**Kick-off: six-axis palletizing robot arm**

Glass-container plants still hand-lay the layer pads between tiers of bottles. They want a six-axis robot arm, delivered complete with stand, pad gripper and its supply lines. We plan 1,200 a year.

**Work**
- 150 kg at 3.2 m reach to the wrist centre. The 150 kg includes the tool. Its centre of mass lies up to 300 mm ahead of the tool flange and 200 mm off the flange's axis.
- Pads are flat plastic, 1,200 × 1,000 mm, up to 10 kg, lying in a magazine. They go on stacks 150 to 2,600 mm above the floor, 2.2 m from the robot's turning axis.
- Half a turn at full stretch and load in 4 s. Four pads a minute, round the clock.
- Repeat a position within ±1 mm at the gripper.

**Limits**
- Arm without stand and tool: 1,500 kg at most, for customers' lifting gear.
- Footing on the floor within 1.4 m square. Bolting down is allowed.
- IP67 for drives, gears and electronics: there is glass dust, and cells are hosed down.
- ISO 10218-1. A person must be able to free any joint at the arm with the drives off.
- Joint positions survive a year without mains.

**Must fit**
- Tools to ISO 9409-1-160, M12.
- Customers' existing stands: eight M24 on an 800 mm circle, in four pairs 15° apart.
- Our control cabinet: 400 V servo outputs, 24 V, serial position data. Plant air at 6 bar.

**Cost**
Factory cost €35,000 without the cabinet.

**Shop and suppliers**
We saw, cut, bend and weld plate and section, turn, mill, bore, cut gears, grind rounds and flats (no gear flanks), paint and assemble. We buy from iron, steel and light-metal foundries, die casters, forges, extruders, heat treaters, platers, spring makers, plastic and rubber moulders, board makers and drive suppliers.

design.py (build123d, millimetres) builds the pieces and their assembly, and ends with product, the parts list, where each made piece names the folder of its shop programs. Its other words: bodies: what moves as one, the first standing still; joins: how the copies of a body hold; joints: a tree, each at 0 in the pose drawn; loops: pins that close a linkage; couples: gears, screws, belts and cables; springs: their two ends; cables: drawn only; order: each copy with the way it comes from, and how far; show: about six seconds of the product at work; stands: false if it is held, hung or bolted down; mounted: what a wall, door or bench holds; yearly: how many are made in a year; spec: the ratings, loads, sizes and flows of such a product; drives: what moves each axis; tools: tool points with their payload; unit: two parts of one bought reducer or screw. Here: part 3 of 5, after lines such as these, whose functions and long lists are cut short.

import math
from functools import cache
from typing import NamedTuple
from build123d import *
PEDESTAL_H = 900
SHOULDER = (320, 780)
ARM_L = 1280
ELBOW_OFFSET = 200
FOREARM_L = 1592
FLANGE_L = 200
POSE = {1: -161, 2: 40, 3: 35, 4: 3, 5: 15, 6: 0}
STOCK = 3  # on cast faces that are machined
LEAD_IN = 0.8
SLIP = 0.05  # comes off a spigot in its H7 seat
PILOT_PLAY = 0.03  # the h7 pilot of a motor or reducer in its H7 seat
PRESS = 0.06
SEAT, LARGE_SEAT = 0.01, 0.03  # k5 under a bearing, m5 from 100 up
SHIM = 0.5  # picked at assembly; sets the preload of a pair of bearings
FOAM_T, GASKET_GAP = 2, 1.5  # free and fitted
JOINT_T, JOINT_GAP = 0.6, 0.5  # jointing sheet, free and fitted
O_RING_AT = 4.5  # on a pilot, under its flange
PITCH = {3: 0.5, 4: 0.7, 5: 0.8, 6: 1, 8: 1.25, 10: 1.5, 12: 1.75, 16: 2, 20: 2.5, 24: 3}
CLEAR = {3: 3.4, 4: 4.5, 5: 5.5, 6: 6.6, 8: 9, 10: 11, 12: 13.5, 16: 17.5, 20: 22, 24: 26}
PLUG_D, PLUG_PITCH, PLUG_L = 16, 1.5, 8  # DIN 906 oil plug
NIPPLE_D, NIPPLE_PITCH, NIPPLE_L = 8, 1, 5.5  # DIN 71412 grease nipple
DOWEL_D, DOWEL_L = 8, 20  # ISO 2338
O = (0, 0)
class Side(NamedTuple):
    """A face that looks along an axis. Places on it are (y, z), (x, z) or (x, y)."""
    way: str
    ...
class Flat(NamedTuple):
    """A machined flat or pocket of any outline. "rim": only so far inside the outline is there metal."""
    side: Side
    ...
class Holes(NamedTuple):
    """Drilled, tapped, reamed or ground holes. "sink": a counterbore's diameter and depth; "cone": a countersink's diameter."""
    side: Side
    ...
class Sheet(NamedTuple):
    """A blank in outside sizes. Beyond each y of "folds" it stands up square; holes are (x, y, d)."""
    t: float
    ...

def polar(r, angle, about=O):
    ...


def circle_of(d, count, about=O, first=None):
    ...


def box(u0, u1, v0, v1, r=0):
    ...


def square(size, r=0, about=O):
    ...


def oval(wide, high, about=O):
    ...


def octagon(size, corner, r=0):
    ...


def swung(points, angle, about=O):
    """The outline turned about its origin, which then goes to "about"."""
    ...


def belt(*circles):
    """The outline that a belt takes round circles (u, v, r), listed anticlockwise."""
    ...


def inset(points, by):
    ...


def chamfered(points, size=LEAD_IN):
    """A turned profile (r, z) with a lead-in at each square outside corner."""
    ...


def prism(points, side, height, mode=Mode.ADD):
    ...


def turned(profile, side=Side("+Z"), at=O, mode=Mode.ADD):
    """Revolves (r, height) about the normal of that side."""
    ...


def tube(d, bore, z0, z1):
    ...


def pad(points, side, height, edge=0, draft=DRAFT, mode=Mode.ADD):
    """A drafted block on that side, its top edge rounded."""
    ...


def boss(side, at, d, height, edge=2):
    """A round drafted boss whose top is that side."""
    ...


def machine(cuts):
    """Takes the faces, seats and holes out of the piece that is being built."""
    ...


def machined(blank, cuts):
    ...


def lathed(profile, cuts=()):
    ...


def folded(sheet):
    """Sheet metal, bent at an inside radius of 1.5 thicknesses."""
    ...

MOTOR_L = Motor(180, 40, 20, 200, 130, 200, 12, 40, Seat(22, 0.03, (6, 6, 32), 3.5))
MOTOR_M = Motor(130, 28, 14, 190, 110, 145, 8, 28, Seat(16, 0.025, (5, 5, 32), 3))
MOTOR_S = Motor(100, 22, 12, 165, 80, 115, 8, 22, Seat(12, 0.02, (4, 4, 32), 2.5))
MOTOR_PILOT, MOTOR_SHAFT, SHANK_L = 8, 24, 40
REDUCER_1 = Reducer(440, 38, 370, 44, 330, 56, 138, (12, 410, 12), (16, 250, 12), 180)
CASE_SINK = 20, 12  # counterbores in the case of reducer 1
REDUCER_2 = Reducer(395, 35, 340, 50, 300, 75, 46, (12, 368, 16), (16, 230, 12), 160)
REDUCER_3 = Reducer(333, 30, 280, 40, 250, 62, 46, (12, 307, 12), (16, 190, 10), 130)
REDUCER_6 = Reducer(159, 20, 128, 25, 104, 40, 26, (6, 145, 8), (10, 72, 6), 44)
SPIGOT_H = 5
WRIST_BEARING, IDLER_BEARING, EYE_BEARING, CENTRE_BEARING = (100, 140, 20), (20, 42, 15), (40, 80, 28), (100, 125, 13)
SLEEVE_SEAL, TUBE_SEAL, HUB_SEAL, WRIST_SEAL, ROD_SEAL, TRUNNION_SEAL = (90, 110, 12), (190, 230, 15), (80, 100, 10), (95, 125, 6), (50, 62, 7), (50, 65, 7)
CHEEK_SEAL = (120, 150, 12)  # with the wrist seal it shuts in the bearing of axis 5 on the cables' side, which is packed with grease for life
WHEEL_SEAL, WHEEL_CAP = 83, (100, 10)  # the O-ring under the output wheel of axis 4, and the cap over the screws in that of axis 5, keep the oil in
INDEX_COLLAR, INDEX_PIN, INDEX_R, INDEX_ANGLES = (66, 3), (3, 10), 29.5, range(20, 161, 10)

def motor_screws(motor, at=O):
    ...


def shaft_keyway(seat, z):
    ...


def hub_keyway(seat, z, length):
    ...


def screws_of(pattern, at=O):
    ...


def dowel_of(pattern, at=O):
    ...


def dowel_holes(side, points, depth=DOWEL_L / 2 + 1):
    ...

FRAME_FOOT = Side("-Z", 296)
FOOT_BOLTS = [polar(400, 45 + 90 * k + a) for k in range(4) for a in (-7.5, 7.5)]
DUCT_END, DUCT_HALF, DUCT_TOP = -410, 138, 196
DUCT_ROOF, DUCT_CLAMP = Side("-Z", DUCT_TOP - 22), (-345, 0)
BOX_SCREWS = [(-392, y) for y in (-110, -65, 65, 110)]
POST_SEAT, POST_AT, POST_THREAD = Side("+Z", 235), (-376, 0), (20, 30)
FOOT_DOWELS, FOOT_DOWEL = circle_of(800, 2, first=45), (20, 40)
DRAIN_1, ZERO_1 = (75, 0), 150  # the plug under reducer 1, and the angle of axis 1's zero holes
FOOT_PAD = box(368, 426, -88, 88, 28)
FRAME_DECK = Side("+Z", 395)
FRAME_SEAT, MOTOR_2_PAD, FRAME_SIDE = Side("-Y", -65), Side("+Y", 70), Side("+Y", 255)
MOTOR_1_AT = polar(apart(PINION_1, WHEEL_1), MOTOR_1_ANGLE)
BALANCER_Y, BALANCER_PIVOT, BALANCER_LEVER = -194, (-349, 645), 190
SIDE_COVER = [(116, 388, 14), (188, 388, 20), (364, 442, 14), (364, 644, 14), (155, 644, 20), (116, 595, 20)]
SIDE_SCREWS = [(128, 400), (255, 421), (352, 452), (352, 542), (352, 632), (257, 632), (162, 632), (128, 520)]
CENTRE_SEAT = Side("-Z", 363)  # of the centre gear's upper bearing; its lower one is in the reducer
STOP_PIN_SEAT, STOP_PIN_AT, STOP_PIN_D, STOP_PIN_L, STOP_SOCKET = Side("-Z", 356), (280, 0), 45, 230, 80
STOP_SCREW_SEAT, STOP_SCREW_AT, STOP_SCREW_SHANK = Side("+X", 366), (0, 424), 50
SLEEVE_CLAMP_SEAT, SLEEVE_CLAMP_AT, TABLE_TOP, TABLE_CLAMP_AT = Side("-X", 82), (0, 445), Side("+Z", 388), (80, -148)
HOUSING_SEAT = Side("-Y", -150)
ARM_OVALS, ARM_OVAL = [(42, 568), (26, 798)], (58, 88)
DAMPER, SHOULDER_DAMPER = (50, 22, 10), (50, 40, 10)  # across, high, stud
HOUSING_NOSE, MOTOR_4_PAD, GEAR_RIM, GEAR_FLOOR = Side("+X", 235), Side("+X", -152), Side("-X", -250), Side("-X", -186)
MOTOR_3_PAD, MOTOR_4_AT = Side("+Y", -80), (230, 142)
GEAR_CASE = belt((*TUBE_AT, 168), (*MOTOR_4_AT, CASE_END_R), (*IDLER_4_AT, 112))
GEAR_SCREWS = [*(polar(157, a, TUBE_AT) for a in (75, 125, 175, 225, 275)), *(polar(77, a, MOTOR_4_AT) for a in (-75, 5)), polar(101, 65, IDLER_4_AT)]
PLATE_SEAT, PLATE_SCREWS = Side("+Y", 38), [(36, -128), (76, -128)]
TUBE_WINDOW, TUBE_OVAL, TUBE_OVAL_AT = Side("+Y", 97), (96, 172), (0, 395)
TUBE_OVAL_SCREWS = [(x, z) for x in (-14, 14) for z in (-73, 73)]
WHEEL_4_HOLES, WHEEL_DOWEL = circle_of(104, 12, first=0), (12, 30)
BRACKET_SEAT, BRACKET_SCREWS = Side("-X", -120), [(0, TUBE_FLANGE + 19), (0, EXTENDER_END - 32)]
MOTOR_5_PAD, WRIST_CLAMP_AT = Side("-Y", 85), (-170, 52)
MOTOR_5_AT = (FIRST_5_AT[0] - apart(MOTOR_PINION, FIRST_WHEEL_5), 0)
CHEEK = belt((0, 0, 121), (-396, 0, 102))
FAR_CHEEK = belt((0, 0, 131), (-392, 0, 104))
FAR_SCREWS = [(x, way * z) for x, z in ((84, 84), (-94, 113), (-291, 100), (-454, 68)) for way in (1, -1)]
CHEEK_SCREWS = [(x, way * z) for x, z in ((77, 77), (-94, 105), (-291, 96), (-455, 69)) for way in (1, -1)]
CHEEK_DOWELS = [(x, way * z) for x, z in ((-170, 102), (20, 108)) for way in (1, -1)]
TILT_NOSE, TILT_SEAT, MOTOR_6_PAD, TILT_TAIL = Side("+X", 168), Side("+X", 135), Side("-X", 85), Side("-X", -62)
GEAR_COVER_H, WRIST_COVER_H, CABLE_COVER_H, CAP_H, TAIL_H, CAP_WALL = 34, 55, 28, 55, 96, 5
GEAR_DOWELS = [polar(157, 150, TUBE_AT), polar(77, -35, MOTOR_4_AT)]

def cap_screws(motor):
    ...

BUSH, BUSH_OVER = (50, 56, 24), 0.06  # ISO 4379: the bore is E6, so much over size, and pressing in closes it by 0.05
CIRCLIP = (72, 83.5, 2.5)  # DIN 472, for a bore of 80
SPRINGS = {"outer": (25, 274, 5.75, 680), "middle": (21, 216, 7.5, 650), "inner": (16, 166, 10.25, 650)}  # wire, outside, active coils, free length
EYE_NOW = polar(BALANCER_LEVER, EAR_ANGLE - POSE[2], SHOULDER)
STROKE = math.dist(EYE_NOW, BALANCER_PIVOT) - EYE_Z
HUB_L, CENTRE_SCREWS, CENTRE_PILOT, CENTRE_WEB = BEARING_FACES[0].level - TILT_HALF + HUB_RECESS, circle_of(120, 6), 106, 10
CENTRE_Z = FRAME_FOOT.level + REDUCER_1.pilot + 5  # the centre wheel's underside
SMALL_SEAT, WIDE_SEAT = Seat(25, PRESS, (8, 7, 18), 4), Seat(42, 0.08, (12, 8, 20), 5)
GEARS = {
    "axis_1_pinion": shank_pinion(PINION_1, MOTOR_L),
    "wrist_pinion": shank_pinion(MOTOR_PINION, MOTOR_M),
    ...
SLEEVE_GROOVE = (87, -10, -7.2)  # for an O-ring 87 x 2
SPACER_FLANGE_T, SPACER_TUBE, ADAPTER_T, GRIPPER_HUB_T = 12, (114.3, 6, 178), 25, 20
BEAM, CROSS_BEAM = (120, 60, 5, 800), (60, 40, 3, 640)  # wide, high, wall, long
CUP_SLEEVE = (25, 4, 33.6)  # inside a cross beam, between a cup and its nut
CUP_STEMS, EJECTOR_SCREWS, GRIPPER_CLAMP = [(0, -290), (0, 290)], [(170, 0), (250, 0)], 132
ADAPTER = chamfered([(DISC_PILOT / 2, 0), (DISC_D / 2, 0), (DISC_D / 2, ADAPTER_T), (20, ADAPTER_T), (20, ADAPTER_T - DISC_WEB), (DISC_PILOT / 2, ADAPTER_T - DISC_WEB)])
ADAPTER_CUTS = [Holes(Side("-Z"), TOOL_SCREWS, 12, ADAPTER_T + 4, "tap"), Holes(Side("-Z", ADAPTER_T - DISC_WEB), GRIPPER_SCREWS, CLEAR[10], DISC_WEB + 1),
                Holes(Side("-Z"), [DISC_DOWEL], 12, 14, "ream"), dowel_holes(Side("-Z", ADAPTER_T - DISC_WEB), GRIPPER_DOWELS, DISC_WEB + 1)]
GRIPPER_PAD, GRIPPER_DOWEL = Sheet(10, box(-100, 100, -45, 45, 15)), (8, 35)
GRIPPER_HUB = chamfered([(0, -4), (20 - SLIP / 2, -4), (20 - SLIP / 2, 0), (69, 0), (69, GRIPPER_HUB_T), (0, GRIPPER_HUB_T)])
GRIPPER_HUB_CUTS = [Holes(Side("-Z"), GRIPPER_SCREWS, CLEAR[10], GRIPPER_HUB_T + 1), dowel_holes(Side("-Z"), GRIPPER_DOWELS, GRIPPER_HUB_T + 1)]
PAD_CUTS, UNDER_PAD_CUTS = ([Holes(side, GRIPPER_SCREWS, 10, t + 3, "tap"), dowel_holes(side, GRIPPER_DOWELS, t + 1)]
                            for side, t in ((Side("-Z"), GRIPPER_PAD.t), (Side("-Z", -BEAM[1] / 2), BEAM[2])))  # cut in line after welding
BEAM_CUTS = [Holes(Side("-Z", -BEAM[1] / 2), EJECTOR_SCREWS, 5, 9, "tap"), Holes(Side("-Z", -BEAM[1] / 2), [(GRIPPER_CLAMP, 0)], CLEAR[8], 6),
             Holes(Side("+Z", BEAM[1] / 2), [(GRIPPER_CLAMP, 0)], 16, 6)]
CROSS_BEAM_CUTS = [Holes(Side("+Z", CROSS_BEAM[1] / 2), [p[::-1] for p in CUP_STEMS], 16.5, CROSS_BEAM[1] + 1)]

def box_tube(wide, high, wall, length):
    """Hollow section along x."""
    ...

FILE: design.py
def pipe(d, wall, length):
    return lathed(tube(d, d - 2 * wall, 0, length))


def make_spacer_tube():
    return pipe(*SPACER_TUBE)


def make_cup_sleeve():
    return pipe(*CUP_SLEEVE)


def make_adapter_ring():
    return lathed(ADAPTER, ADAPTER_CUTS)


def make_gripper_hub():
    return lathed(GRIPPER_HUB, GRIPPER_HUB_CUTS)


def make_gripper_pad():
    return machined(folded(GRIPPER_PAD), PAD_CUTS)


def make_gripper_beam():
    with BuildPart() as beam:
        box_tube(*BEAM)
        machine(BEAM_CUTS + UNDER_PAD_CUTS)
    return beam.part


def make_cross_beam():
    with BuildPart() as beam:
        box_tube(*CROSS_BEAM)
        machine(CROSS_BEAM_CUTS)
    return beam.part


# ================================================================ stop pin of axis 1, and the post on the base (z down its thread)
# The pin hangs from the frame and meets the base's block. In an overrun it bends, takes up the blow, and is changed.
STOP_PIN = chamfered(tube(STOP_PIN_D, 0, 0, STOP_PIN_L), 2)
STOP_PIN_CUTS = [Holes(Side("+X", STOP_PIN_D / 2), [(0, STOP_PIN_SEAT.level + STOP_SOCKET - STOP_SCREW_AT[1])], CLEAR[10], 20)]
# The post carries the dial gauge when axis 1 is calibrated.
POST, POST_RELIEF = chamfered([(0, -96), (17, -96), (17, 0), (POST_THREAD[0] / 2, 0), (POST_THREAD[0] / 2, POST_THREAD[1]), (0, POST_THREAD[1])]), (16.4, 5)


def make_stop_pin():
    return lathed(STOP_PIN, STOP_PIN_CUTS)


def make_base_post():
    with BuildPart() as post:
        turned(POST)
        turned(tube(POST_THREAD[0] + 2, POST_RELIEF[0], 0, POST_RELIEF[1]), mode=Mode.SUBTRACT)
    return post.part


# ================================================================ pedestal
PEDESTAL_AT, PEDESTAL_SIZE, PEDESTAL_CORNER, TOP_T, FOOT_T = (-55, -145), 1100, 110, 30, 20
FOOT_SEATS = Side("+Z", TOP_T - STOCK)  # milled in one plane after welding
LEG_TOP = PEDESTAL_H - FOOT_SEATS.level
LEG, LEG_R = (150, 150, 6, LEG_TOP - FOOT_T), 616
RAIL_Y = 492
RAIL = (80, 110, 5, 2 * ((LEG_R - LEG[0] / 2) * math.sqrt(2) - RAIL_Y) + 4 * (RAIL_Y - LEG_R / math.sqrt(2)))
ANCHORS = [(0, -115), (0, 115)]
TOP_PLATE = Sheet(TOP_T, swung(octagon(PEDESTAL_SIZE, PEDESTAL_CORNER, 3), 0, PEDESTAL_AT), [(0, 0, 400)])
TOP_PLATE_CUTS = [*(Flat(Side("+Z", TOP_T), swung(inset(FOOT_PAD, -4), 45 + 90 * k), STOCK, 1) for k in range(4)),
                  Holes(FOOT_SEATS, FOOT_BOLTS, 24, TOP_T + 3, "tap"), Holes(FOOT_SEATS, FOOT_DOWELS, FOOT_DOWEL[0], TOP_T, "ream")]
FOOT_PLATE = Sheet(FOOT_T, box(-100, 100, -150, 150, 10), [(0, 0, 30), *((*p, CLEAR[20]) for p in ANCHORS)])


def make_top_plate():
    return machined(folded(TOP_PLATE), TOP_PLATE_CUTS)


def make_foot_plate():
    return folded(FOOT_PLATE)


def make_leg():
    with BuildPart() as leg:
        box_tube(*LEG)
    return leg.part


def make_rail():
    wide, high, wall, length = RAIL
    with BuildPart() as rail:
        box_tube(wide, high, wall, length + 2 * wide)
        prism([(-length / 2 - wide, wide), (-length / 2 + wide, -wide), (length / 2 - wide, -wide), (length / 2 + wide, wide)], Side("+Z", -high), 2 * high, Mode.INTERSECT)
    return rail.part


# ================================================================ sheet metal
CLINCH = {4: (5.4, 7.9, 2), 6: (8.7, 11, 4)}  # self-clinching nuts: hole, body, height
# The connector box is welded tight from the cover, a liner that is its front and floor, and a back. The connector plate shuts the front on a gasket,
# and the cables leave through a grommet in the back. Liner, back
BOX_END, BOX_BACK, BOX_EDGE, BOX_HALF, BOX_FLOOR, BOX_T = -566, Side("+X", -424), -416, 150, 12, 3
BOX_COVER = Sheet(2, [(BOX_END, -340, 3), (-380, -340, 3), (-380, -42, 3), (BOX_EDGE, -42, 6), (BOX_EDGE, 42, 6), (-380, 42, 3), (-380, 340, 3), (BOX_END, 340, 3)],
                  [(*p, CLEAR[6]) for p in BOX_SCREWS], (-BOX_HALF, BOX_HALF))
PLATE_X, PLATE_HALF, PLATE_OUTLINE, PLATE_RIM = BOX_END + 2, (DUCT_TOP - BOX_FLOOR) / 2, box(-143, 143, -83, 83, 6), 22
PLATE_WINDOW = [(*p[:2], 6) for p in inset(PLATE_OUTLINE, PLATE_RIM)]
PLATE_NUTS = [*((y, z) for y in (-132, -44, 44, 132) for z in (-72, 72)), (-132, 0), (132, 0)]
BUNDLE, BUNDLE_D = [*circle_of(50, 10), O], (15, 12, 12, 15, 12, 12, 10, 9, 7, 15, 7)  # the places in the harness, and the cable or hose that lies in each in the base
BOX_HOLE, BOX_CABLES = 90, [*((*p, d) for p, d in zip([*circle_of(64, 10), O], BUNDLE_D)), (*polar(40, 108), 4)]  # the last is the earth lead
LINER_HALF, BOX_INSIDE, BOX_CORNER = (BOX_EDGE - PLATE_X - BOX_T - GASKET_GAP) / 2, BOX_HALF - BOX_COVER.t, 1.5 * BOX_COVER.t
LINER_FRONT, BUNDLE_Z = (0, LINER_HALF + PLATE_HALF), DUCT_ROOF.level - SLEEVE_CLAMP_SEAT.level
BOX_LINER = Sheet(BOX_T, box(-BOX_INSIDE, BOX_INSIDE, -LINER_HALF, LINER_HALF + 2 * PLATE_HALF, BOX_CORNER), [(*p, CLINCH[6][0]) for p in swung(PLATE_NUTS, 0, LINER_FRONT)],
                  (LINER_HALF,), [swung(PLATE_WINDOW, 0, LINER_FRONT)])
BACK_PLATE = Sheet(BOX_T, [(-BOX_INSIDE, BOX_FLOOR + BOX_T), (BOX_INSIDE, BOX_FLOOR + BOX_T), (BOX_INSIDE, DUCT_TOP, BOX_CORNER), (-BOX_INSIDE, DUCT_TOP, BOX_CORNER)], [(0, BUNDLE_Z, BOX_HOLE)])
POWER_AT, SIGNAL_AT, AIR_AT, EARTH_AT = (10, 25), (-75, -35), [(60, -40), (100, -40)], (-100, 30)
POWER_SCREWS = [(x, y) for x in (-51.5, 51.5) for y in (-16, 16)]  # size 16 B housing
CONNECTOR_PLATE = Sheet(BOX_T, PLATE_OUTLINE, [*((*p, 20.5) for p in (SIGNAL_AT, *AIR_AT)), *((*p, CLEAR[6]) for p in PLATE_NUTS), *((*p, CLINCH[4][0]) for p in swung(POWER_SCREWS, 0, POWER_AT)), (*EARTH_AT, 6)],
                        windows=[swung(box(-43, 43, -17.5, 17.5, 3), 0, POWER_AT)])
BOARD_T, STANDOFF_L = 1.6, 14
BRAKE_BOARD, BRAKE_BOARD_AT, BRAKE_BOARD_HOLES = (48, 128), (168, 486), [(x, y) for x in (-19, 19) for y in (-32, 32)]
MEASURING_BOARD, MEASURING_BOARD_AT, MEASURING_BOARD_HOLES = (120, 90), (272, 568), [(x, y) for x in (-55, 55) for y in (-40, 40)]
HEADER_H, RESOLVER_HEADERS, SERIAL_HEADER, BATTERY_HEADER, BRAKE_HEADER = 6, [(18 * k - 45, -29) for k in range(6)], (-36, 37), (50, 8), (0, -57)
LINK_HEADER, CONTROL_HEADER = (-52, 20), (0, 58)  # the lead from the measuring board to the brake board
BUTTONS = [(0, 15 * k - 37.5) for k in range(6)]
BATTERY_AT, BATTERY_HOLES = (272, 492), [(-42, 0), (42, 0)]
GUARD, GUARD_FLOOR, BUTTON_WINDOW = (48, 136, 18), 3, box(-8, 8, -46, 46, 4)
GUARD_SCREWS = [(0, -56), (0, 56), *((x, y) for x in (-16, 16) for y in (-18, 18))]
STANDOFFS = [*swung(BRAKE_BOARD_HOLES, 0, BRAKE_BOARD_AT), *swung(MEASURING_BOARD_HOLES, 0, MEASURING_BOARD_AT), *swung(BATTERY_HOLES, 0, BATTERY_AT)]
HATCH_AT, HATCH_SCREWS, HATCH_HOLE, VENT_AT = (292, 468), [(-31, 0), (31, 0)], 25, (182, 601)  # the hatch blanks the hole for a seventh axis's socket
HATCH = Sheet(2, [(way * x, way * y, 2) for way in (1, -1) for x, y in ((26, -27), (26, -7), (37, -7), (37, 7), (26, 7), (26, 27))], [(*p, CLEAR[4]) for p in HATCH_SCREWS])
COVER_NUTS = [*swung(GUARD_SCREWS, 0, BRAKE_BOARD_AT), *swung(HATCH_SCREWS, 0, HATCH_AT)]
SIDE_PLATE = Sheet(4, SIDE_COVER, [*((*p, CLEAR[6]) for p in SIDE_SCREWS), *((*p, 4.2) for p in STANDOFFS), *((*p, CLINCH[4][0]) for p in COVER_NUTS), (*HATCH_AT, HATCH_HOLE)],
                   windows=[swung(BUTTON_WINDOW, 0, BRAKE_BOARD_AT)], tapped=[(*VENT_AT, 8)])
WARNING_SCREWS = SIDE_SCREWS[3:6]  # the cover's own screws hold the warning plate, so that the boards' room gets no more holes
WARNING = Sheet(1, box(198, 362, 502, 642, 12), [(*p, CLEAR[6]) for p in WARNING_SCREWS])
CONDUIT_D, CLAMP_REACH, HOLDER_L = 44, 36, 100
HOLDER = Sheet(8, oval(32, HOLDER_L + 32, (0, HOLDER_L / 2)), [(0, 0, CLEAR[10]), (0, HOLDER_L, CLEAR[8])])
BRACKET_HALF, BRACKET_CLAMPS = 40, [(700, 36), (1024, 70)]
BRACKET = Sheet(3, [(606, -BRACKET_HALF, 5), (1074, -BRACKET_HALF, 5), (1074, BRACKET_HALF + 88, 5), (972, BRACKET_HALF + 88, 5), (900, BRACKET_HALF + 50, 60), (670, BRACKET_HALF + 50, 10), (606, BRACKET_HALF + 22, 5)],
                [*((x, 0, CLEAR[8]) for _, x in BRACKET_SCREWS), *((x, BRACKET_HALF + h, CLEAR[8]) for x, h in BRACKET_CLAMPS)], (BRACKET_HALF,))
STAY_CLAMP = (-440, -272)
STAY = Sheet(8, [(100, -116, 4), (20, -116, 4), (0, -142, 10), (-280, -142, 6), (-280, -170, 6), (-464, -264, 8), (-450, -296, 8), (-270, -206, 20), (100, -206, 4)], [*((*p, CLEAR[8]) for p in (*PLATE_SCREWS, STAY_CLAMP))])
PANEL_X, PANEL_HALF, PANEL_PORTS = 112, 55, [(-160, 20), (-200, 20), (-180, -18)]
PANEL = Sheet(3, [(-224, -PANEL_HALF - 90, 6), (-116, -PANEL_HALF - 90, 6), (-116, -PANEL_HALF - 14, 4), (-137, -PANEL_HALF - 14, 3), (-137, PANEL_HALF + 90, 12), (-224, PANEL_HALF + 90, 12)],
              [*((*p, 20.5) for p in PANEL_PORTS), *((z, x - PANEL_X - PANEL_HALF, CLEAR[8]) for x, z in PLATE_SCREWS)], (-PANEL_HALF, PANEL_HALF))


def make_box_cover():
    return folded(BOX_COVER)


def make_box_liner():
    return folded(BOX_LINER)


def make_box_back():
    return folded(BACK_PLATE)


def make_connector_plate():
    return folded(CONNECTOR_PLATE)


def make_side_cover():
    return folded(SIDE_PLATE)


def make_hatch():
    return folded(HATCH)


def make_conduit_holder():
    return folded(HOLDER)


def make_conduit_bracket():
    return folded(BRACKET)


def make_conduit_stay():
    return folded(STAY)


def make_elbow_panel():
    return folded(PANEL)


def bare_board(size, holes):
    return folded(Sheet(BOARD_T, box(-size[0] / 2, size[0] / 2, -size[1] / 2, size[1] / 2), [(*p, 3.2) for p in holes]))


def make_brake_board():
    return bare_board(BRAKE_BOARD, BRAKE_BOARD_HOLES)


def make_measuring_board():
    return bare_board(MEASURING_BOARD, MEASURING_BOARD_HOLES)

# ================================================================ gaskets
def joint_sheet(points, screws, dowels=()):
    """It covers the whole rim, and is located by the dowels and screws."""
    return Sheet(JOINT_T, points, [*((*p, CLEAR[8]) for p in screws), *((*p, DOWEL_D + 0.2) for p in dowels)], windows=[inset(points, 21)])


GEAR_GASKET, WRIST_GASKET, CABLE_GASKET = joint_sheet(GEAR_CASE, GEAR_SCREWS, GEAR_DOWELS), joint_sheet(CHEEK, CHEEK_SCREWS, CHEEK_DOWELS), joint_sheet(FAR_CHEEK, FAR_SCREWS)
HATCH_GASKET = Sheet(JOINT_T, HATCH.points, [*HATCH.holes, (0, 0, HATCH_HOLE)])
SIDE_GASKET = Sheet(FOAM_T, SIDE_COVER, [(*p, 12.5) for p in SIDE_SCREWS], windows=[inset(SIDE_COVER, 23)])  # a washer in each hole limits the squeeze
BOX_GASKET = Sheet(FOAM_T, PLATE_OUTLINE, [(*p, 12.5) for p in PLATE_NUTS], windows=[PLATE_WINDOW])


def make_gear_gasket():
    return folded(GEAR_GASKET)


def make_wrist_gasket():
    return folded(WRIST_GASKET)


def make_cable_gasket():
    return folded(CABLE_GASKET)


def make_hatch_gasket():
    return folded(HATCH_GASKET)


def make_side_gasket():
    return folded(SIDE_GASKET)


def make_box_gasket():
    return folded(BOX_GASKET)


# ================================================================ mouldings
PLASTIC_WALL = 3
BEAD, BEAD_OFF = (1.5, 0.5), 2  # the membrane's sealing bead, wide and high, and how far outside the window it runs; the guard presses it flat
KEY_TOP, KEY_PIP = (8, 2.5), (3, 0.8)  # over each button, outside and inside: across, high


def make_arm_plug():
    skirt = oval(ARM_OVAL[0] - 9, ARM_OVAL[1] - 9)  # 0.5 a side over its seat
    with BuildPart() as plug:
        pad(oval(*ARM_OVAL), Side("+Z"), PLASTIC_WALL, 1.5)
        prism(skirt, Side("-Z"), 2.8)
        pad(skirt, Side("-Z", -2.8), 4, draft=8)
        pad(inset(skirt, 2.2), Side("+Z", -7), 7, draft=1, mode=Mode.SUBTRACT)
    return plug.part


def make_tube_cover():
    with BuildPart() as cover:
        pad(oval(*TUBE_OVAL), Side("+Z"), PLASTIC_WALL, 1.5)
        with Locations(*TUBE_OVAL_SCREWS):
            Hole(4.1)
    return cover.part


def make_button_membrane():
    with BuildPart() as bead:
        prism(inset(BUTTON_WINDOW, -BEAD_OFF - BEAD[0] / 2), Side("-Z"), BEAD[1])
        prism(inset(BUTTON_WINDOW, -BEAD_OFF + BEAD[0] / 2), Side("-Z"), BEAD[1], Mode.SUBTRACT)
        fillet(bead.faces().sort_by(Axis.Z)[0].edges(), 0.4)
    with BuildPart() as membrane:
        prism(oval(*GUARD[:2]), Side("+Z"), GASKET_GAP)
        add(bead.part)
        for p in BUTTONS:
            boss(Side("+Z", GASKET_GAP + KEY_TOP[1]), p, *KEY_TOP, 1)
            boss(Side("-Z", -KEY_PIP[1]), p, *KEY_PIP, 0.3)
        with Locations(*GUARD_SCREWS):
            Hole(4.75)
    return membrane.part


def make_button_guard():
    with BuildPart() as guard:
        pad(oval(*GUARD[:2]), Side("+Z"), GUARD[2], 1, draft=1.5)
        pad(inset(oval(*GUARD[:2]), 2.8), Side("-Z", GUARD[2]), GUARD[2] - GUARD_FLOOR, 0.8, draft=1.5, mode=Mode.SUBTRACT)
        prism(BUTTON_WINDOW, Side("+Z"), GUARD_FLOOR, Mode.SUBTRACT)
        for p in GUARD_SCREWS:
            turned(tube(9, 0, -GASKET_GAP, 0), at=p)
        with Locations(*GUARD_SCREWS):
            Hole(CLEAR[4] / 2)
    return guard.part


# ================================================================ bought parts
HEADS = {"ISO4762": {3: (5.5, 3), 4: (7, 4), 5: (8.5, 5), 6: (10, 6), 8: (13, 8), 10: (16, 10), 12: (18, 12), 16: (24, 16), 20: (30, 20)},
         "ISO7380": {4: (7.6, 2.2), 6: (10.5, 3.3)}, "ISO10642": {6: (13.4, 3.7), 8: (17.9, 4.95)}, "ISO4017": {20: (30, 12.5), 24: (36, 15)}}
SOCKET_L, PLUG_LENGTH, RESOLVER_SOCKET, GROMMET_T = 12, 30, 17, 14
CARRIER_SEAL, LUG_MOUTH = 175, (20, 0, 3)
HARNESS_CLAMP, BUNDLE_CLAMP, RELIEF_CLAMP, WRIST_CLAMP = (66, 50), (66, SLEEVE_CLAMP_SEAT.level), (30, 50), (16, 25)  # bore, reach


def hexagon(across, z, height, mode=Mode.ADD):
    prism(circle_of(across / math.cos(math.pi / 6), 6, first=0), Side("+Z", z), height, mode)


def screw(standard, d, length):
    head, high = HEADS[standard][d]
    top = {"ISO4762": [(d / 2, 0), (head / 2, 0), (head / 2, 0.9 * high), (0.44 * head, high), (0, high)], "ISO7380": [(d / 2, 0), (head / 2, 0), (head / 2, high, 0.85 * high), (0, high)],
           "ISO10642": [(d / 2, -high), (head / 2, 0), (0, 0)], "ISO4017": [(d / 2, 0), (0, 0)]}[standard]
    with BuildPart() as piece:
        turned([(0, -length), (d / 2 - 0.6, -length), (d / 2, 0.6 - length), *top])
        if standard == "ISO4017":
            hexagon(head, 0, high)
        else:
            hexagon((0.83 if standard == "ISO4762" else 0.62) * d, top[-1][1] - 0.55 * high, high, Mode.SUBTRACT)
    return piece.part


def nut(d, across, high):
    with BuildPart() as piece:
        hexagon(across, 0, high)
        Hole(d / 2)
    return piece.part


def ring(bore, outside, width):
    return lathed(tube(outside, bore, 0, width))


def race(size, outer, ball=0):
    bore, outside, width = size
    middle = (bore + outside) / 2
    with BuildPart() as piece:
        turned(chamfered(tube(outside, middle, 0, width) if outer else tube(middle, bore, 0, width), 0.6))
        if ball:
            with Locations((0, 0, width / 2)):
                Torus(middle / 2, ball / 2, mode=Mode.SUBTRACT if outer else Mode.ADD)
    return piece.part


def bush():
    with BuildPart() as piece:
        turned(chamfered(tube(BUSH[1] + PRESS, BUSH[0] + BUSH_OVER, 0, BUSH[2]), 0.5))
        with PolarLocations(BUSH[0] / 2 - 1, 2, 90):  # grease grooves, beside the loaded side
            Hole(2)
    return piece.part


def lip_seal(bore, outside, width):
    r, lip = outside / 2 + 0.1, bore / 2  # DIN 3760: the rubber shell is over size
    return lathed([(lip + 1, 0), (r, 0), (r, width), (r - 1.5, width), (r - 1.5, 1.5), (lip + 2.5, 1.5), (lip + 1.5, width - 1), (lip, width - 1), (lip, width - 2)])


def end_cap(d, width):
    r = d / 2 + 0.15  # its rubber rim is over size
    return lathed([(r - 2, 0), (r - 0.5, 0), (r, 1.5), (r, width), (0, width), (0, width - 2), (r - 2, width - 2)])


def o_ring(d):
    """3 thick, for a pilot of d."""
    with BuildPart() as piece:
        Torus(d / 2 - 0.9, 1.5)
    return piece.part


def o_ring_groove(d):
    turned(tube(d + 2, d - 4.8, -O_RING_AT - 2, -O_RING_AT + 2), mode=Mode.SUBTRACT)


def sleeve_ring():
    with BuildPart() as piece:
        Torus(SLEEVE_GROOVE[0] / 2 + 1, 1)
    return piece.part


def dowel(d, length):
    return lathed(chamfered(tube(d, 0, 0, length), d / 10))


def clinch_nut(d):
    hole, body, high = CLINCH[d]
    return lathed([(d / 2, -0.9), (hole / 2, -0.9), (hole / 2, 0), (body / 2, 0), (body / 2, high), (d / 2, high)])


def earth_lug():
    with BuildPart() as lug:
        prism(belt((0, 0, 5.5), (14, 0, 2.5)), Side("+Z"), 1)
        turned(tube(5.6, 4, -8, 0), Side("+X", LUG_MOUTH[0]), LUG_MOUTH[1:])
        Hole(3.25)
    return lug.part


def grommet(hole, cables, sheet=0):
    """For a bore; or with a flange, a groove and a barb for a sheet of that thickness."""
    r, near, far = hole / 2, (GROMMET_T - sheet) / 2, (GROMMET_T + sheet) / 2
    grooved = [(0, 0), (r - 1, 0), (r + 2, near), (r + 0.5, near), (r + 0.5, far), (r + 5, far), (r + 5, GROMMET_T, 2), (0, GROMMET_T)]
    with BuildPart() as piece:
        turned(grooved if sheet else chamfered(tube(hole + 3, 0, 0, GROMMET_T)))
        for x, y, d in cables:
            turned(tube(d, 0, 0, GROMMET_T), at=(x, y), mode=Mode.SUBTRACT)
    return piece.part


def circlip():
    with BuildPart() as clip:
        turned(tube(CIRCLIP[1], CIRCLIP[0], 0, CIRCLIP[2]))
        prism(box(0, CIRCLIP[1], -9, 9), Side("+Z"), CIRCLIP[2], Mode.SUBTRACT)
    return clip.part


def grease_nipple():
    with BuildPart() as nipple:
        turned([(0, -NIPPLE_L), (NIPPLE_D / 2, -NIPPLE_L), (NIPPLE_D / 2, 3), (2.3, 5), (3.25, 7), (2, 9.5), (0, 9.5)])
        hexagon(9, 0.5, 3)
    return nipple.part


def vent():
    return lathed([(0, -7), (4, -7), (4, 0), (10, 0), (10, 5, 2), (3, 5), (3, 3), (0, 3)])


def motor_room(motor):
    """Radius of the room in a motor, and where winding, brake and resolver start and end."""
    return 0.4 * motor.square, [motor.length * f for f in (0.14, 0.66, 0.68, 0.82, 0.85, 0.93)]


def motor_sockets(motor):
    """The thread and the place of each: power and brake, then resolver. Neither plug fits the other's socket."""
    if motor is MOTOR_S:
        return [(d, Side("+Z", motor.length).place((8, y))) for d, y in ((23, -16), (RESOLVER_SOCKET, 16))]
    power, y = (40, 20) if motor is MOTOR_L else (23, -16)
    return [(d, Side("+X", motor.square / 2).place((y, motor.length - 22))) for d, y in ((power, y), (RESOLVER_SOCKET, -y))]


def motor_housing(motor):
    room, z = motor_room(motor)
    r = motor.pilot / 2
    with BuildPart() as housing:
        prism(octagon(motor.square - 12, motor.corner - 4, 4), Side("+Z"), z[1])
        with PolarLocations(0, 4), GridLocations(1, (motor.square - 2 * motor.corner - 22) / 4, 1, 5), Locations((motor.square / 2 - 4.5, 0, z[1] / 2)):
            Box(8, 0.05 * motor.square, z[1])  # cooling ribs
        prism(octagon(motor.square, motor.corner, 12), Side("+Z", z[1]), motor.length - z[1])
        with Locations(*motor_screws(motor)):
            Hole(0.75 * motor.screw + 3)
        prism(square(motor.square, 12), Side("+Z"), motor.flange)
        with Locations(*motor_screws(motor)):
            Hole(CLEAR[motor.screw] / 2)
        turned([(0, -MOTOR_PILOT), (r - 0.5, -MOTOR_PILOT), (r - PILOT_PLAY / 2, -7.5), (r - PILOT_PLAY / 2, 0), (0, 0)])
        o_ring_groove(motor.pilot)
        for d, socket in motor_sockets(motor):
            with Locations(socket):
                Cylinder(d / 2, SOCKET_L, align=(Align.CENTER, Align.CENTER, Align.MIN))
        turned([(0, -10), (motor.shaft / 2 + 0.03, -10), (motor.shaft / 2 + 0.03, z[0]), (room, z[0]), (room, z[3]), (0.6 * room, z[3]), (0.6 * room, z[5]), (0, z[5])], mode=Mode.SUBTRACT)
        machine([Holes(Side("+Z", motor.length), cap_screws(motor), 5, 12, "tap")] if motor is not MOTOR_S else [])
    return housing.part


def motor_rotor(motor):
    room, z = motor_room(motor)
    r, socket, floor = motor.shaft / 2, motor.socket.d / 2, SHANK_L + 2 - MOTOR_SHAFT
    with BuildPart() as rotor:
        turned([(0, floor), (socket, floor), (socket, LEAD_IN - MOTOR_SHAFT), (socket + LEAD_IN, -MOTOR_SHAFT), (r, -MOTOR_SHAFT), (r, z[0] + 0.1), (0.58 * room, z[0] + 0.1),
                (0.58 * room, z[2] - 0.1), (r, z[2] - 0.1), (r, z[5] - 0.5), (0, z[5] - 0.5)])
        hub_keyway(motor.socket, -MOTOR_SHAFT, SHANK_L)
    return rotor.part


def motor_part(motor, which):
    room, z = motor_room(motor)
    return lathed({"stator": tube(2 * room, 1.16 * room + 1.5, z[0], z[1]), "brake": tube(2 * room, motor.shaft + 0.5, z[2], z[3]), "resolver": tube(1.2 * room, motor.shaft + 0.6, z[4], z[5])}[which])


def main_bearing(reducer):
    """Bore, outside and width of a reducer's two angular-contact bearings, and where they start."""
    wall = round(reducer.carrier_d / 30) + 1
    return (reducer.carrier_d - 2 * wall, reducer.carrier_d + 2 * wall, 2 * wall), (8 - reducer.pilot, reducer.height - 12 - 2 * wall)


def bearing_grooves(reducer):
    (bore, outside, width), starts = main_bearing(reducer)
    for z in starts:
        turned(tube(outside, bore, z, z + width), mode=Mode.SUBTRACT)


def reducer_case(reducer):
    d = reducer.case_screws[0]
    with BuildPart() as case:
        turned(chamfered(tube(reducer.pilot_d - PILOT_PLAY, reducer.carrier_d + 1, -reducer.pilot, reducer.height - 5)))
        turned(chamfered(tube(reducer.flange_d, reducer.pilot_d - 6, 0, reducer.flange)))
        bearing_grooves(reducer)
        o_ring_groove(reducer.pilot_d)
        machine([Holes(Side("+Z", reducer.flange), screws_of(reducer.case_screws), CLEAR[d], reducer.flange, sink=CASE_SINK if reducer is REDUCER_1 else ()),
                 dowel_holes(Side("-Z"), [dowel_of(reducer.case_screws)], DOWEL_L / 2)])
    return case.part


def reducer_carrier(reducer):
    d, r, spigot, start, top = reducer.carrier_screws[0], reducer.carrier_d / 2, (reducer.spigot_d - PILOT_PLAY) / 2, 3 - reducer.pilot, reducer.height + SPIGOT_H
    hollow = [(47, top), (47, -3.9), (75, -3.9), (75, -12.1), (reducer.bore / 2, -12.1)] if reducer is REDUCER_1 else [(0, top), (0, start + 36), (reducer.bore / 2, start + 36)]
    with BuildPart() as carrier:
        turned(chamfered([(reducer.bore / 2, start), (r, start), (r, reducer.height), (spigot, reducer.height), (spigot, top), *hollow]))
        bearing_grooves(reducer)
        if reducer is REDUCER_1:
            turned(tube(CARRIER_SEAL + 1, CARRIER_SEAL - 7, top - 1.4, top), mode=Mode.SUBTRACT)
            turned(tube(10, 0, start, top), at=DRAIN_1, mode=Mode.SUBTRACT)  # oil way
        machine([Holes(Side("+Z", reducer.height), screws_of(reducer.carrier_screws), d, 2 * d, "tap"), dowel_holes(Side("+Z", reducer.height), [dowel_of(reducer.carrier_screws)], DOWEL_L / 2)])
    return carrier.part


def reducer_input(reducer, motor, length):
    r = (motor.socket.d + motor.socket.press) / 2
    return lathed(chamfered([(0, -SHANK_L), (r, -SHANK_L), (r, 0), (r + 4, 0), (r + 4, length - 26), (reducer.bore / 2 - 1, length - 26), (reducer.bore / 2 - 1, length), (0, length)], 0.5), [shaft_keyway(motor.socket, -SHANK_L / 2)])


def centre_pinion():
    pilot, journal, shoulder = (CENTRE_PILOT - SLIP) / 2, (CENTRE_BEARING[0] + LARGE_SEAT) / 2, CENTRE_SEAT.level - CENTRE_Z
    with BuildPart() as pinion:
        turned(chamfered([(46, -45), (74.97, -45), (74.97, -37), (REDUCER_1.bore / 2 - 0.05, -37), (REDUCER_1.bore / 2 - 0.05, 0), (pilot, 0), (pilot, shoulder),
                          (journal, shoulder), (journal, shoulder + CENTRE_BEARING[2]), (46, shoulder + CENTRE_BEARING[2])], 0.5))
        machine([Holes(Side("+Z"), CENTRE_SCREWS, 6, 14, "tap")])
    return pinion.part


def parallel_key(seat):
    with BuildPart() as key:
        prism(oval(*seat.key[::2]), Side("+X", seat.d / 2 - seat.key_depth), seat.key[1])
    return key.part


def oil_plug():
    with BuildPart() as plug:
        turned(chamfered(tube(PLUG_D, 0, -PLUG_L, 0), 0.6))
        hexagon(8, -5, 5, Mode.SUBTRACT)
    return plug.part


def buffer(d, high, stud):
    return lathed([(0, -10), (stud / 2, -10), (stud / 2, 0), (d / 2, 0), (d / 2, high, 4), (0, high)])


def eye_bolt():
    with BuildPart() as bolt:
        turned([(0, -27), (8, -27), (8, 0), (17.5, 0), (17.5, 5), (11, 13), (0, 13)])
        with Locations((0, 0, 32)):
            Torus(24.5, 7, rotation=(90, 0, 0))
    return bolt.part


def motor_plug(d):
    r = d / 2
    return lathed([(r, 0), (r + 2.5, 0), (r + 2.5, 16), (r - 0.5, 18), (r - 2.5, PLUG_LENGTH), (0, PLUG_LENGTH), (0, SOCKET_L), (r, SOCKET_L)])


def bulkhead(bore):
    """An M20 panel fitting, its collar on z = 0."""
    with BuildPart() as fitting:
        hexagon(25, 0, 6)
        turned(chamfered(tube(20, 0, -24, 32)))
        if bore:
            Hole(bore / 2)
    return fitting.part


def power_connector():
    with BuildPart() as connector:
        prism(box(-57, 57, -22, 22, 4), Side("+Z"), 5)
        prism(box(-41, 41, -16, 16, 3), Side("-Z"), 20)
        pad(box(-46, 46, -21, 21, 8), Side("+Z", 5), 70, 4)
        turned(chamfered(tube(34, 0, 70, 98)))
        with Locations(*POWER_SCREWS):
            Hole(CLEAR[4] / 2)
    return connector.part


def conduit_clamp(bore=CONDUIT_D, reach=CLAMP_REACH, stud=False):
    with BuildPart() as clamp:
        prism(box(-13, 13, -15, 15, 3), Side("+Z"), reach - bore / 4)
        turned(chamfered(tube(bore + 14, 0, -14, 14), 2), Side("+X"), (0, reach))
        turned(tube(bore + 0.4, 0, -15, 15), Side("+X"), (0, reach), Mode.SUBTRACT)
        if stud:
            turned(tube(8, 0, -10, 0))
        else:
            turned(tube(8, 0, 0, 13), mode=Mode.SUBTRACT)
    return clamp.part


def battery():
    with BuildPart() as pack:
        prism(box(-48, 48, -8, 8, 4), Side("+Z"), BOARD_T)
        pad(box(-35, 35, -19, 19, 8), Side("+Z"), 20, 5)
        with Locations(*BATTERY_HOLES):
            Hole(1.6)
    return pack.part


def suction_cup():
    return lathed([(3, -130), (8, -130), (8, 0), (14, 0), (14, 8), (9, 8), (9, 50), (48, 54), (64, 62), (50, 70), (75, 84), (70, 84), (42, 70), (3, 62)])


def ejector():
    with BuildPart() as body:
        prism(box(-48, 48, -20, 20, 3), Side("+Z"), 6)
        prism(box(-32, 32, -20, 20, 3), Side("+Z"), 50)
        with GridLocations(math.dist(*EJECTOR_SCREWS), 1, 2, 1):
            Hole(CLEAR[5] / 2)
    return body.part


BASE = Location((0, 0, PEDESTAL_H))
FRAME = BASE * Rot(0, 0, POSE[1])
ARM = FRAME * Pos(SHOULDER[0], 0, SHOULDER[1]) * Rot(0, POSE[2], 0)
HOUSING = ARM * Pos(0, 0, ARM_L) * Rot(0, POSE[3], 0)
FOREARM = HOUSING * Pos(0, 0, ELBOW_OFFSET) * Rot(POSE[4], 0, 0)
FORK = FOREARM * Pos(FOREARM_L, 0, 0)
TILT = FORK * Rot(0, POSE[5], 0)
ALONG = Rot(0, 90, 0)  # lays a piece's z along a link's x
TOOL = TILT * Pos(FLANGE_L, 0, 0) * ALONG * Rot(0, 0, POSE[6])
CAN_TILT = math.degrees(math.atan2(EYE_NOW[1] - BALANCER_PIVOT[1], EYE_NOW[0] - BALANCER_PIVOT[0]))
CAN = FRAME * Pos(BALANCER_PIVOT[0], BALANCER_Y, BALANCER_PIVOT[1]) * Rot(0, 90 - CAN_TILT, 0)
PLUNGER = CAN * Pos(0, 0, STROKE)
CONNECTORS = BASE * Side("+X", PLATE_X).place((0, BOX_FLOOR + PLATE_HALF))
BOX_GROMMET = BASE * BOX_BACK.place((0, BUNDLE_Z), (BOX_T - GROMMET_T) / 2)
SIDE = FRAME * FRAME_SIDE.up(GASKET_GAP + SIDE_PLATE.t).back().place()
ELBOW_PANEL = HOUSING * Plane((PANEL_X, PLATE_SEAT.level + STAY.t + PANEL_HALF, 0), x_dir=(0, 0, 1), z_dir=(-1, 0, 0)).location
SPACER_L = SPACER_TUBE[2] + 2 * SPACER_FLANGE_T
GRIPPER = TOOL * Pos(0, 0, SPACER_L + ADAPTER_T + GRIPPER_HUB_T + GRIPPER_PAD.t + BEAM[1] / 2)
FLIP = Rot(180, 0, 0)
MOTORS = {  # size, the body that carries it, its place
    1: ("Large", "frame", FRAME * FRAME_DECK.place(MOTOR_1_AT)),
    2: ("Large", "frame", FRAME * MOTOR_2_PAD.place(SHOULDER, turn=180)),
    3: ("Large", "arm housing", HOUSING * MOTOR_3_PAD.place()),
    4: ("Medium", "arm housing", HOUSING * MOTOR_4_PAD.place(MOTOR_4_AT, turn=-90)),
    5: ("Medium", "forearm", FORK * MOTOR_5_PAD.place(MOTOR_5_AT, turn=180)),
    6: ("Small", "tilt housing", TILT * MOTOR_6_PAD.place())}
REDUCERS = {  # size, the bodies of case and carrier, its place, its ratio
    1: (REDUCER_1, "frame", "base", FRAME * FRAME_FOOT.place(), 35.6),
    2: (REDUCER_2, "frame", "lower arm", FRAME * FRAME_SEAT.place(SHOULDER), 270),
    3: (REDUCER_3, "arm housing", "lower arm", HOUSING * HOUSING_SEAT.place(), 236),
    6: (REDUCER_6, "tilt housing", "tool", TILT * TILT_SEAT.place(), 81)}


def spot(frame, *point):
    return [round(v, 4) for v in (frame * Pos(*point or (0, 0, 0))).position]


def way(frame, *vector):
    return [round(v, 7) for v in ((frame * Pos(*vector or (0, 0, 1))).position - frame.position).normalized()]


def on(frame, side, points=(O,), up=0):
    return [frame * side.place(p, up) for p in points]


def above(frame, points=(O,), z=0):
    return on(frame, Side("+Z", z), points)


def meshed(place, gear, mate_place, mate):
    """Turns a gear about its axis until its teeth lie in the gaps of its mate."""
    seen = place.inverse() * mate_place
    toward, tooth = (math.degrees(math.atan2(v[1], v[0])) for v in (spot(seen), way(seen, 1, 0, 0)))
    return place * Rot(0, 0, toward + (180 - (tooth - toward - 180) * mate.teeth) / gear.teeth)


# ================================================================ pieces
ORANGE, BLACK, GREY, SLATE, GREEN = "#e2571e paint", "#1c1d22 paint", "#b4b7b2 paint", "#6d7780 paint", "#2c6b35 paint"
MADE = [
    ("ductile iron", ORANGE, ["Base", "Frame", "Cradle", "Lower arm", "Arm housing", "Tube shaft", "Wrist fork", "Tilt housing", "Balancer housing", "Guide tube", "Rod eye", "Cable sleeve"]),
    ("aluminium A356", ORANGE, ["Extender", "Balancer cover", "Gear cover", "Wrist cover", "Cable cover", "Tail cap", "Large motor cap", "Small motor cap"]),
    ("case-hardening steel 16MnCr5", "steel", [name.replace("_", " ").capitalize() for name in GEARS]),
    ("alloy steel 42CrMo4", "steel", ["Eye pin"]), ("alloy steel 42CrMo4", "chrome", ["Piston rod"]), ("alloy steel 42CrMo4", "blackened steel", ["Tool disc"]),
    ("steel C45", "steel", ["Piston", "Eye sleeve", "Cable hub", "Tube spacer", "Bearing sleeve"]),
    ("steel C45", ORANGE, ["Clamp ring", "Trunnion", "Base post"]), ("alloy steel 42CrMo4", ORANGE, ["Stop pin"]),
    ("mild steel S235", BLACK, ["Top plate", "Foot plate", "Leg", "Rail", "Spacer flange", "Spacer tube", "Gripper hub", "Conduit holder"]),
    ("mild steel S235", GREEN, ["Gripper beam", "Cross beam"]), ("mild steel S235", GREY, ["Box cover", "Connector plate"]), ("mild steel S235", SLATE, ["Elbow panel"]), ("structural steel S355", SLATE, ["Conduit stay"]),
    ("mild steel S235", "zinc steel", ["Cup sleeve"]), ("stainless steel 304", "stainless steel", ["Conduit bracket"]), ("aluminium 7075-T6", "aluminium", ["Adapter ring"]), ("aluminium 5052-H32", ORANGE, ["Side cover", "Hatch"]),
    ("rubber NBR", "black rubber", ["Gear gasket", "Wrist gasket", "Cable gasket", "Hatch gasket"]), ("foam", "black rubber", ["Side gasket"]),  # aramid-filled jointing; closed cells
    ("rubber NBR", "black rubber", ["Button membrane", "Arm plug"]),
    ("PA6", "black plastic", ["Tube cover"]), ("PA6-GF30", "black plastic", ["Button guard"]), ("FR4", "black plastic", ["Brake board"]), ("FR4", "green plastic", ["Measuring board"]),
    ("mild steel S235", GREEN, ["Gripper pad"]), ("mild steel S235", GREY, ["Box liner", "Box back"]), ("foam", "black rubber", ["Box gasket"])]
PIECES = {name: {"folder": name.lower().replace(" ", "_"), "material": material, "finish": finish} for material, finish, names in MADE for name in names}
PIECES |= {f"{which.capitalize()} spring": {"folder": f"{which}_spring", "material": "spring steel", "finish": "blackened steel"} for which in SPRINGS}


def buy(name, sold_as, finish="steel", material="steel", **more):
    PIECES[name] = {"bought": sold_as, "finish": finish, "material": material, **more}


def threads(points, d, z0, z1, male=False, pitch=0):
    return [{"male": male, "d": d, "pitch": pitch or PITCH[d], "from": [*p, z0], "to": [*p, z1]} for p in points]


MOTOR_SIZES = {"Large": (MOTOR_L, "5.5 kW, 30 Nm at a standstill, 70 Nm peak, 1.4 Nm/A, to 4500 rpm", 25), "Medium": (MOTOR_M, "3.8 kW, 15 Nm at a standstill, 32 Nm peak, 2 Nm/A, to 3000 rpm", 12),
               "Small": (MOTOR_S, "2 kW, 6 Nm at a standstill, 17 Nm peak, 1.5 Nm/A, to 4000 rpm", 6)}
for size, (motor, rating, kg) in MOTOR_SIZES.items():
    sold_as = f"AC servo motor {motor.square} flange, 400 V, {rating}, with 24 V spring brake, resolver and bored shaft end with keyway"
    tapped = threads(cap_screws(motor), 5, motor.length, motor.length - 12) * (motor is not MOTOR_S)
    tapped += [{"male": True, "d": d, "pitch": 1, "from": spot(socket), "to": spot(socket, 0, 0, SOCKET_L)} for d, socket in motor_sockets(motor)]
    buy(f"{size} motor", sold_as, ORANGE, "aluminium", grams=260 * kg, threads=tapped)
    for part, finish, share in (("stator", "copper", 380), ("rotor", "steel", 220), ("brake", "blackened steel", 120), ("resolver", "brass", 20)):
        buy(f"{size} motor {part}", sold_as, finish, grams=share * kg)
for axis, size, kg in ((1, "RV-320C", 80), (2, "RV-700N", 102), (3, "RV-500N", 57), (6, "RV-42N", 6.5)):  # the ratios of axes 2 and 3 are made to order
    reducer = REDUCERS[axis][0]
    sold_as = f"cycloidal reducer {size}, ratio {REDUCERS[axis][4]}, with main bearings and lip seal"
    buy(f"Reducer {axis} case", sold_as, ORANGE, grams=300 * kg)
    buy(f"Reducer {axis} carrier", sold_as, grams=580 * kg, threads=threads(screws_of(reducer.carrier_screws), reducer.carrier_screws[0], reducer.height, reducer.height - 2 * reducer.carrier_screws[0]))
    buy(f"Reducer {axis} main bearing", sold_as, "chrome")
    buy(f"Reducer {axis} seal", f"O-ring NBR {reducer.pilot_d - 5}x3", "black rubber", "rubber NBR")
    buy(f"Reducer {axis} input gear", sold_as, "blackened steel", threads=threads(CENTRE_SCREWS, 6, 0, -14) * (axis == 1))
BEARINGS = {"Tube front bearing": "tapered roller bearing 32934, 170x230x38", "Tube rear bearing": "tapered roller bearing 32926, 130x180x32", "Wrist bearing": "angular contact ball bearing 71920, 100x140x20",
            "Idler bearing": "tapered roller bearing 32004 X, 20x42x15", "Eye bearing": "spherical roller bearing BS2-2208-2RS, 40x80x28, sealed on both sides, with grease groove",
            "Centre bearing": "deep groove ball bearing 61820, 100x125x13"}
for name, sold_as in BEARINGS.items():
    buy(f"{name} inner", sold_as)
    buy(f"{name} outer", sold_as)
for name, size in (("Sleeve seal", SLEEVE_SEAL), ("Tube seal", TUBE_SEAL), ("Hub seal", HUB_SEAL), ("Wrist seal", WRIST_SEAL), ("Cheek seal", CHEEK_SEAL),
                   ("Rod seal", ROD_SEAL), ("Trunnion seal", TRUNNION_SEAL)):
    buy(name, "lip seal NBR {}x{}x{} with dust lip".format(*size), "black rubber", "rubber NBR")
for size, (motor, *_) in MOTOR_SIZES.items():
    buy(f"{size} motor seal", f"O-ring NBR {motor.pilot - 5}x3", "black rubber", "rubber NBR")
buy("Carrier seal", f"O-ring NBR {CARRIER_SEAL - 5}x3", "black rubber", "rubber NBR")
buy("Wheel seal", f"O-ring NBR {WHEEL_SEAL - 5}x3", "black rubber", "rubber NBR")
buy("Wheel cap", "gearbox end cap {}x{}, NBR on a steel shell".format(*WHEEL_CAP), "black rubber", "rubber NBR")
buy("Grommet", "split rubber grommet for eight cables, hole 56", "black rubber", "rubber NBR")
buy("Hub grommet", "split rubber grommet for two cables, hole 50", "black rubber", "rubber NBR")
buy("Box grommet", f"split rubber cable entry for twelve cables, IP67, hole {BOX_HOLE}", "black rubber", "rubber NBR")
SHIMS = {"Idler shim": (34, 41.4), "Wrist shim": (100.2, 110), "Tube shim": (130.2, 140), "Eye shim": (40.2, 49)}
for name, (bore, outside) in SHIMS.items():
    buy(name, f"laminated shim ring {bore:.0f}x{outside:.0f}x{SHIM}")
buy("Cover sleeve", "spacer sleeve 6.2x8x3", "zinc steel")
buy("Gasket washer", f"spacer washer 6.4x12x{GASKET_GAP}", "zinc steel")
buy("Earth lug", "ring terminal DIN 46234 6-6", "nickel", "copper")
buy("Bush", "plain bearing bush ISO 4379 50x56x24, bore E6, with grease grooves", "bronze", "phosphor bronze")
KEYS = {SMALL_SEAT: "Key", WIDE_SEAT: "Wide key"} | {motor.socket: f"{size} motor key" for size, (motor, *_) in MOTOR_SIZES.items()}
for seat, name in KEYS.items():
    buy(name, "parallel key DIN 6885 A {}x{}x{}".format(*seat.key))
buy("Eye circlip", "circlip DIN 472 80x2.5", "blackened steel", "spring steel", flexible=True)
buy("Grease nipple", "grease nipple DIN 71412 A M8x1", "zinc steel", threads=threads([O], NIPPLE_D, 0, -NIPPLE_L, True, NIPPLE_PITCH))
buy("Vent", "screw-in membrane vent M8, IP67, with O-ring", ORANGE, "PA6", threads=threads([O], 8, 0, -7, True))
buy("Warning plate", "engraved aluminium warning plate 164x140x1, three holes 6.6: Support the arm first. A freed joint drops", "#f2c21c paint", "aluminium")
buy("Oil plug", "screw plug DIN 906 M16x1.5", "blackened steel", threads=threads([O], PLUG_D, 0, -PLUG_L, True, PLUG_PITCH))
for name, size in (("Damper", DAMPER), ("Shoulder damper", SHOULDER_DAMPER)):
    buy(name, "polyurethane buffer {}x{} with M{} stud".format(*size), ORANGE, "rubber", threads=threads([O], size[2], 0, -10, True))
buy("Arm buffer", "rubber buffer 60x14 with M8 stud", "black rubber", "rubber", threads=threads([O], 8, 0, -10, True))
buy("Eye bolt", "lifting eye bolt DIN 580 M16", "zinc steel", threads=threads([O], 16, 0, -27, True))
for d, amps, grams in ((23, 30, 60), (40, 70, 200)):
    buy(f"Motor plug M{d}", f"keyed circular plug M{d}, 8 poles, 630 V {amps} A", "black plastic", "PA6", grams=grams, threads=threads([O], d, 0, SOCKET_L, pitch=1))
buy("Resolver plug", f"keyed circular signal plug M{RESOLVER_SOCKET}, 12 poles, 60 V 3 A", "black plastic", "PA6", grams=35, threads=threads([O], RESOLVER_SOCKET, 0, SOCKET_L, pitch=1))
buy("Power connector", "heavy-duty connector size 16 B with hood and flange gasket, IP67, 690 V, 9 poles of 60 A, 20 poles of 16 A and earth", "#8d9094 paint", "aluminium", grams=600)
buy("Signal connector", "circular panel connector M20 with O-ring, IP67, 12 poles, 60 V 5 A", "nickel", "brass", grams=90, threads=threads([O], 20, 0, -24, True, 1.5))
buy("Air fitting", "bulkhead push-in fitting M20 for air hose, with O-ring", "nickel", "brass", grams=70, threads=threads([O], 20, 0, -24, True, 1.5))
buy("Panel nut", "lock nut M20x1.5 for panel fittings", "nickel", "brass", threads=threads([O], 20, 0, 5, pitch=1.5))
buy("Conduit clamp", "conduit clamp NW 36 with M8 steel nut in its foot", "black plastic", "PA6", threads=threads([O], 8, 0, 13))
buy("Harness clamp", f"cable clamp {HARNESS_CLAMP[0]} with M8 steel nut in its foot", "black plastic", "PA6", threads=threads([O], 8, 0, 13))
for name, size, finish in (("Bundle clamp", BUNDLE_CLAMP, "black plastic"), ("Cable clamp", RELIEF_CLAMP, ORANGE), ("Wrist clamp", WRIST_CLAMP, "black plastic")):
    buy(name, f"cable clamp {size[0]} with M8 steel stud", finish, "PA6", threads=threads([O], 8, 0, -10, True))
buy("Battery", "lithium primary battery pack 7.2 V 3.6 Ah with fuse, lead and keyed plug", "blue plastic", "ABS", grams=55)
buy("Suction cup", "bellows suction cup 150 on M16 plunger", "aluminium", "aluminium", grams=600, threads=threads([O], 16, 0, -130, True))
buy("Ejector", "vacuum ejector, 6 bar, four ports, with 24 V suction and blow-off valves, check valve and vacuum switch", "black plastic", "aluminium", grams=350)
PIECES |= {"Foot washer": {"bought": "ISO7089 M24"}, "Cup nut": {"bought": "ISO4032 M16"}, "Dowel": {"bought": "ISO2338 8x20"}, "Tool dowel": {"bought": "ISO2338 12x24"},
           "Foot dowel": {"bought": "ISO2338 20x40"}, "Collar washer": {"bought": "ISO7089 M12", "finish": ORANGE},
           "Earth stud": {"bought": "STUD M6x16"}, "Earth nut": {"bought": "ISO4032 M6"}, "Sleeve O-ring": {"bought": "ORING 87x2"}}
PIECES |= {f"Clinch nut M{d}": {"bought": f"CLINCH M{d}"} for d in CLINCH}
PIECES |= {name: {"bought": "ISO2338 {}x{}".format(*size)} for name, size in (("Index pin", INDEX_PIN), ("Wheel dowel", WHEEL_DOWEL), ("Gripper dowel", GRIPPER_DOWEL))}
SCREW_NAMES = {"ISO4762": "Screw", "ISO7380": "Button screw", "ISO10642": "Sunk screw", "ISO4017": "Bolt"}

# ================================================================ order of assembly
PLACES, BODIES, JOINS, ORDER, STEPS = {}, {"base": []}, [], [], []


def copy_of(piece, body, place):
    PLACES.setdefault(piece, []).append(place)
    name = f"{piece}-{len(PLACES[piece])}"
    if body:
        BODIES.setdefault(body, []).append(name)
    return name


def put(piece, body, places, travel=60, comes=(0, 0, 1), **joined):
    """Copies of a piece, each brought along its own z unless "comes" says otherwise; press=, weld= name what they are joined to."""
    for place in places if isinstance(places, list) else [places]:
        name, step = copy_of(piece, body, place), {"from": way(place, *comes), "travel": travel}
        if STEPS and isinstance(places, list) and place is not places[0] and STEPS[-1]["from"] == step["from"]:
            STEPS[-1]["put"].append(name)
        else:
            STEPS.append({"put": [name], **step})
        JOINS.extend([name, other, kind] for kind, others in joined.items() for other in ([others] if isinstance(others, str) else others))
    return name


def sideways(centre, travel=60):
    """The last copies put come in from the side, toward the middle of their circle."""
    step = STEPS.pop()
    for name in step["put"]:
        piece, number = name.rsplit("-", 1)
        out, along = PLACES[piece][int(number) - 1].position - centre.position, Vector(step["from"])
        STEPS.append({"put": [name], "path": [[round(v, 4) for v in move] for move in (along * step["travel"], (out - along * out.dot(along)).normalized() * travel)]})


def fasten(body, places, d, length, standard="ISO4762", finish=None, called=None):
    name = f"{called or SCREW_NAMES[standard]} M{d}x{length}"
    PIECES.setdefault(name, {"bought": f"{standard} M{d}x{length}", **({"finish": finish} if finish else {})})
    put(name, body, places, length + 2)


def group(name):
    """What has been put since the last group is built aside."""
    ORDER.append({"group": name, "steps": STEPS[:]})
    STEPS.clear()


def bring(name, frame=BASE, comes=(0, 0, 1), travel=300):
    STEPS.append({"put": ["@" + name], "from": way(frame, *comes), "travel": travel})

def bearing(name, place, inner, outer, comes=(0, 0, 1)):
    """inner, outer: the body of each ring, and the copy that it is pressed on or in."""
    rings = [copy_of(f"{name} {ring}", body, place) for ring, (body, _) in (("inner", inner), ("outer", outer))]
    STEPS.append({"put": rings, "from": way(place, *comes), "travel": 100})
    JOINS.extend([ring, seat, "press"] for ring, (_, seat) in zip(rings, (inner, outer)) if seat)


def build_motor(axis, pinion, mesh=()):
    size, body, place = MOTORS[axis]
    motor, shaft = MOTOR_SIZES[size][0], place * Pos(0, 0, -MOTOR_SHAFT) * FLIP
    shaft = meshed(shaft, *mesh) if mesh else shaft
    parts = [copy_of(f"{size} motor{part}", body, place) for part in ("", " stator", " brake", " resolver")] + [copy_of(f"{size} motor rotor", f"rotor {axis}", shaft * FLIP * Pos(0, 0, MOTOR_SHAFT))]
    put(pinion, f"rotor {axis}", shaft, press=parts[-1])
    put(KEYS[motor.socket], f"rotor {axis}", shaft * Pos(0, 0, -SHANK_L / 2), 10, (1, 0, 0))
    group(f"pinion {axis}")
    STEPS.append({"put": parts})
    put(f"{size} motor seal", body, place * Pos(0, 0, -O_RING_AT), 30, DOWN)
    bring(f"pinion {axis}", shaft, travel=60)
    group(f"motor {axis}")
    return [parts[0], parts[-1]]


def mount_motor(axis, path=None):
    size, body, place = MOTORS[axis]
    motor = MOTOR_SIZES[size][0]
    STEPS.append({"put": [f"@motor {axis}"], **({"path": path} if path else {"from": way(place), "travel": 300})})
    fasten(body, above(place, motor_screws(motor), motor.flange), motor.screw, {"Large": 35, "Medium": 25, "Small": 22}[size], finish=ORANGE)
    if path:
        sideways(place, 16)
    for d, socket in motor_sockets(motor):
        put("Resolver plug" if d == RESOLVER_SOCKET else f"Motor plug M{d}", body, place * socket, 14)
    if axis < 5:
        put("Large motor cap" if size == "Large" else "Small motor cap", body, place * Pos(0, 0, motor.length))
        fasten(body, above(place, cap_screws(motor), motor.length + CAP_H - 5), 5, 60, finish=ORANGE)


def build_reducer(axis, carrier_face, *more):
    reducer, case, carrier, place, _ = REDUCERS[axis]
    parts = [copy_of(f"Reducer {axis} case", case, place), copy_of(f"Reducer {axis} carrier", carrier, carrier_face * Pos(0, 0, -reducer.height)),
             *(copy_of(f"Reducer {axis} main bearing", case, place * Pos(0, 0, z)) for z in main_bearing(reducer)[1]), *more]
    STEPS.append({"put": parts})
    put(f"Reducer {axis} seal", case, place * Pos(0, 0, -O_RING_AT), reducer.pilot + 20, DOWN)
    put("Dowel", case, above(place, [dowel_of(reducer.case_screws)], -DOWEL_L / 2), comes=DOWN, press=parts[0])
    put("Dowel", carrier, above(carrier_face, [dowel_of(reducer.carrier_screws)], -DOWEL_L / 2), press=parts[1])
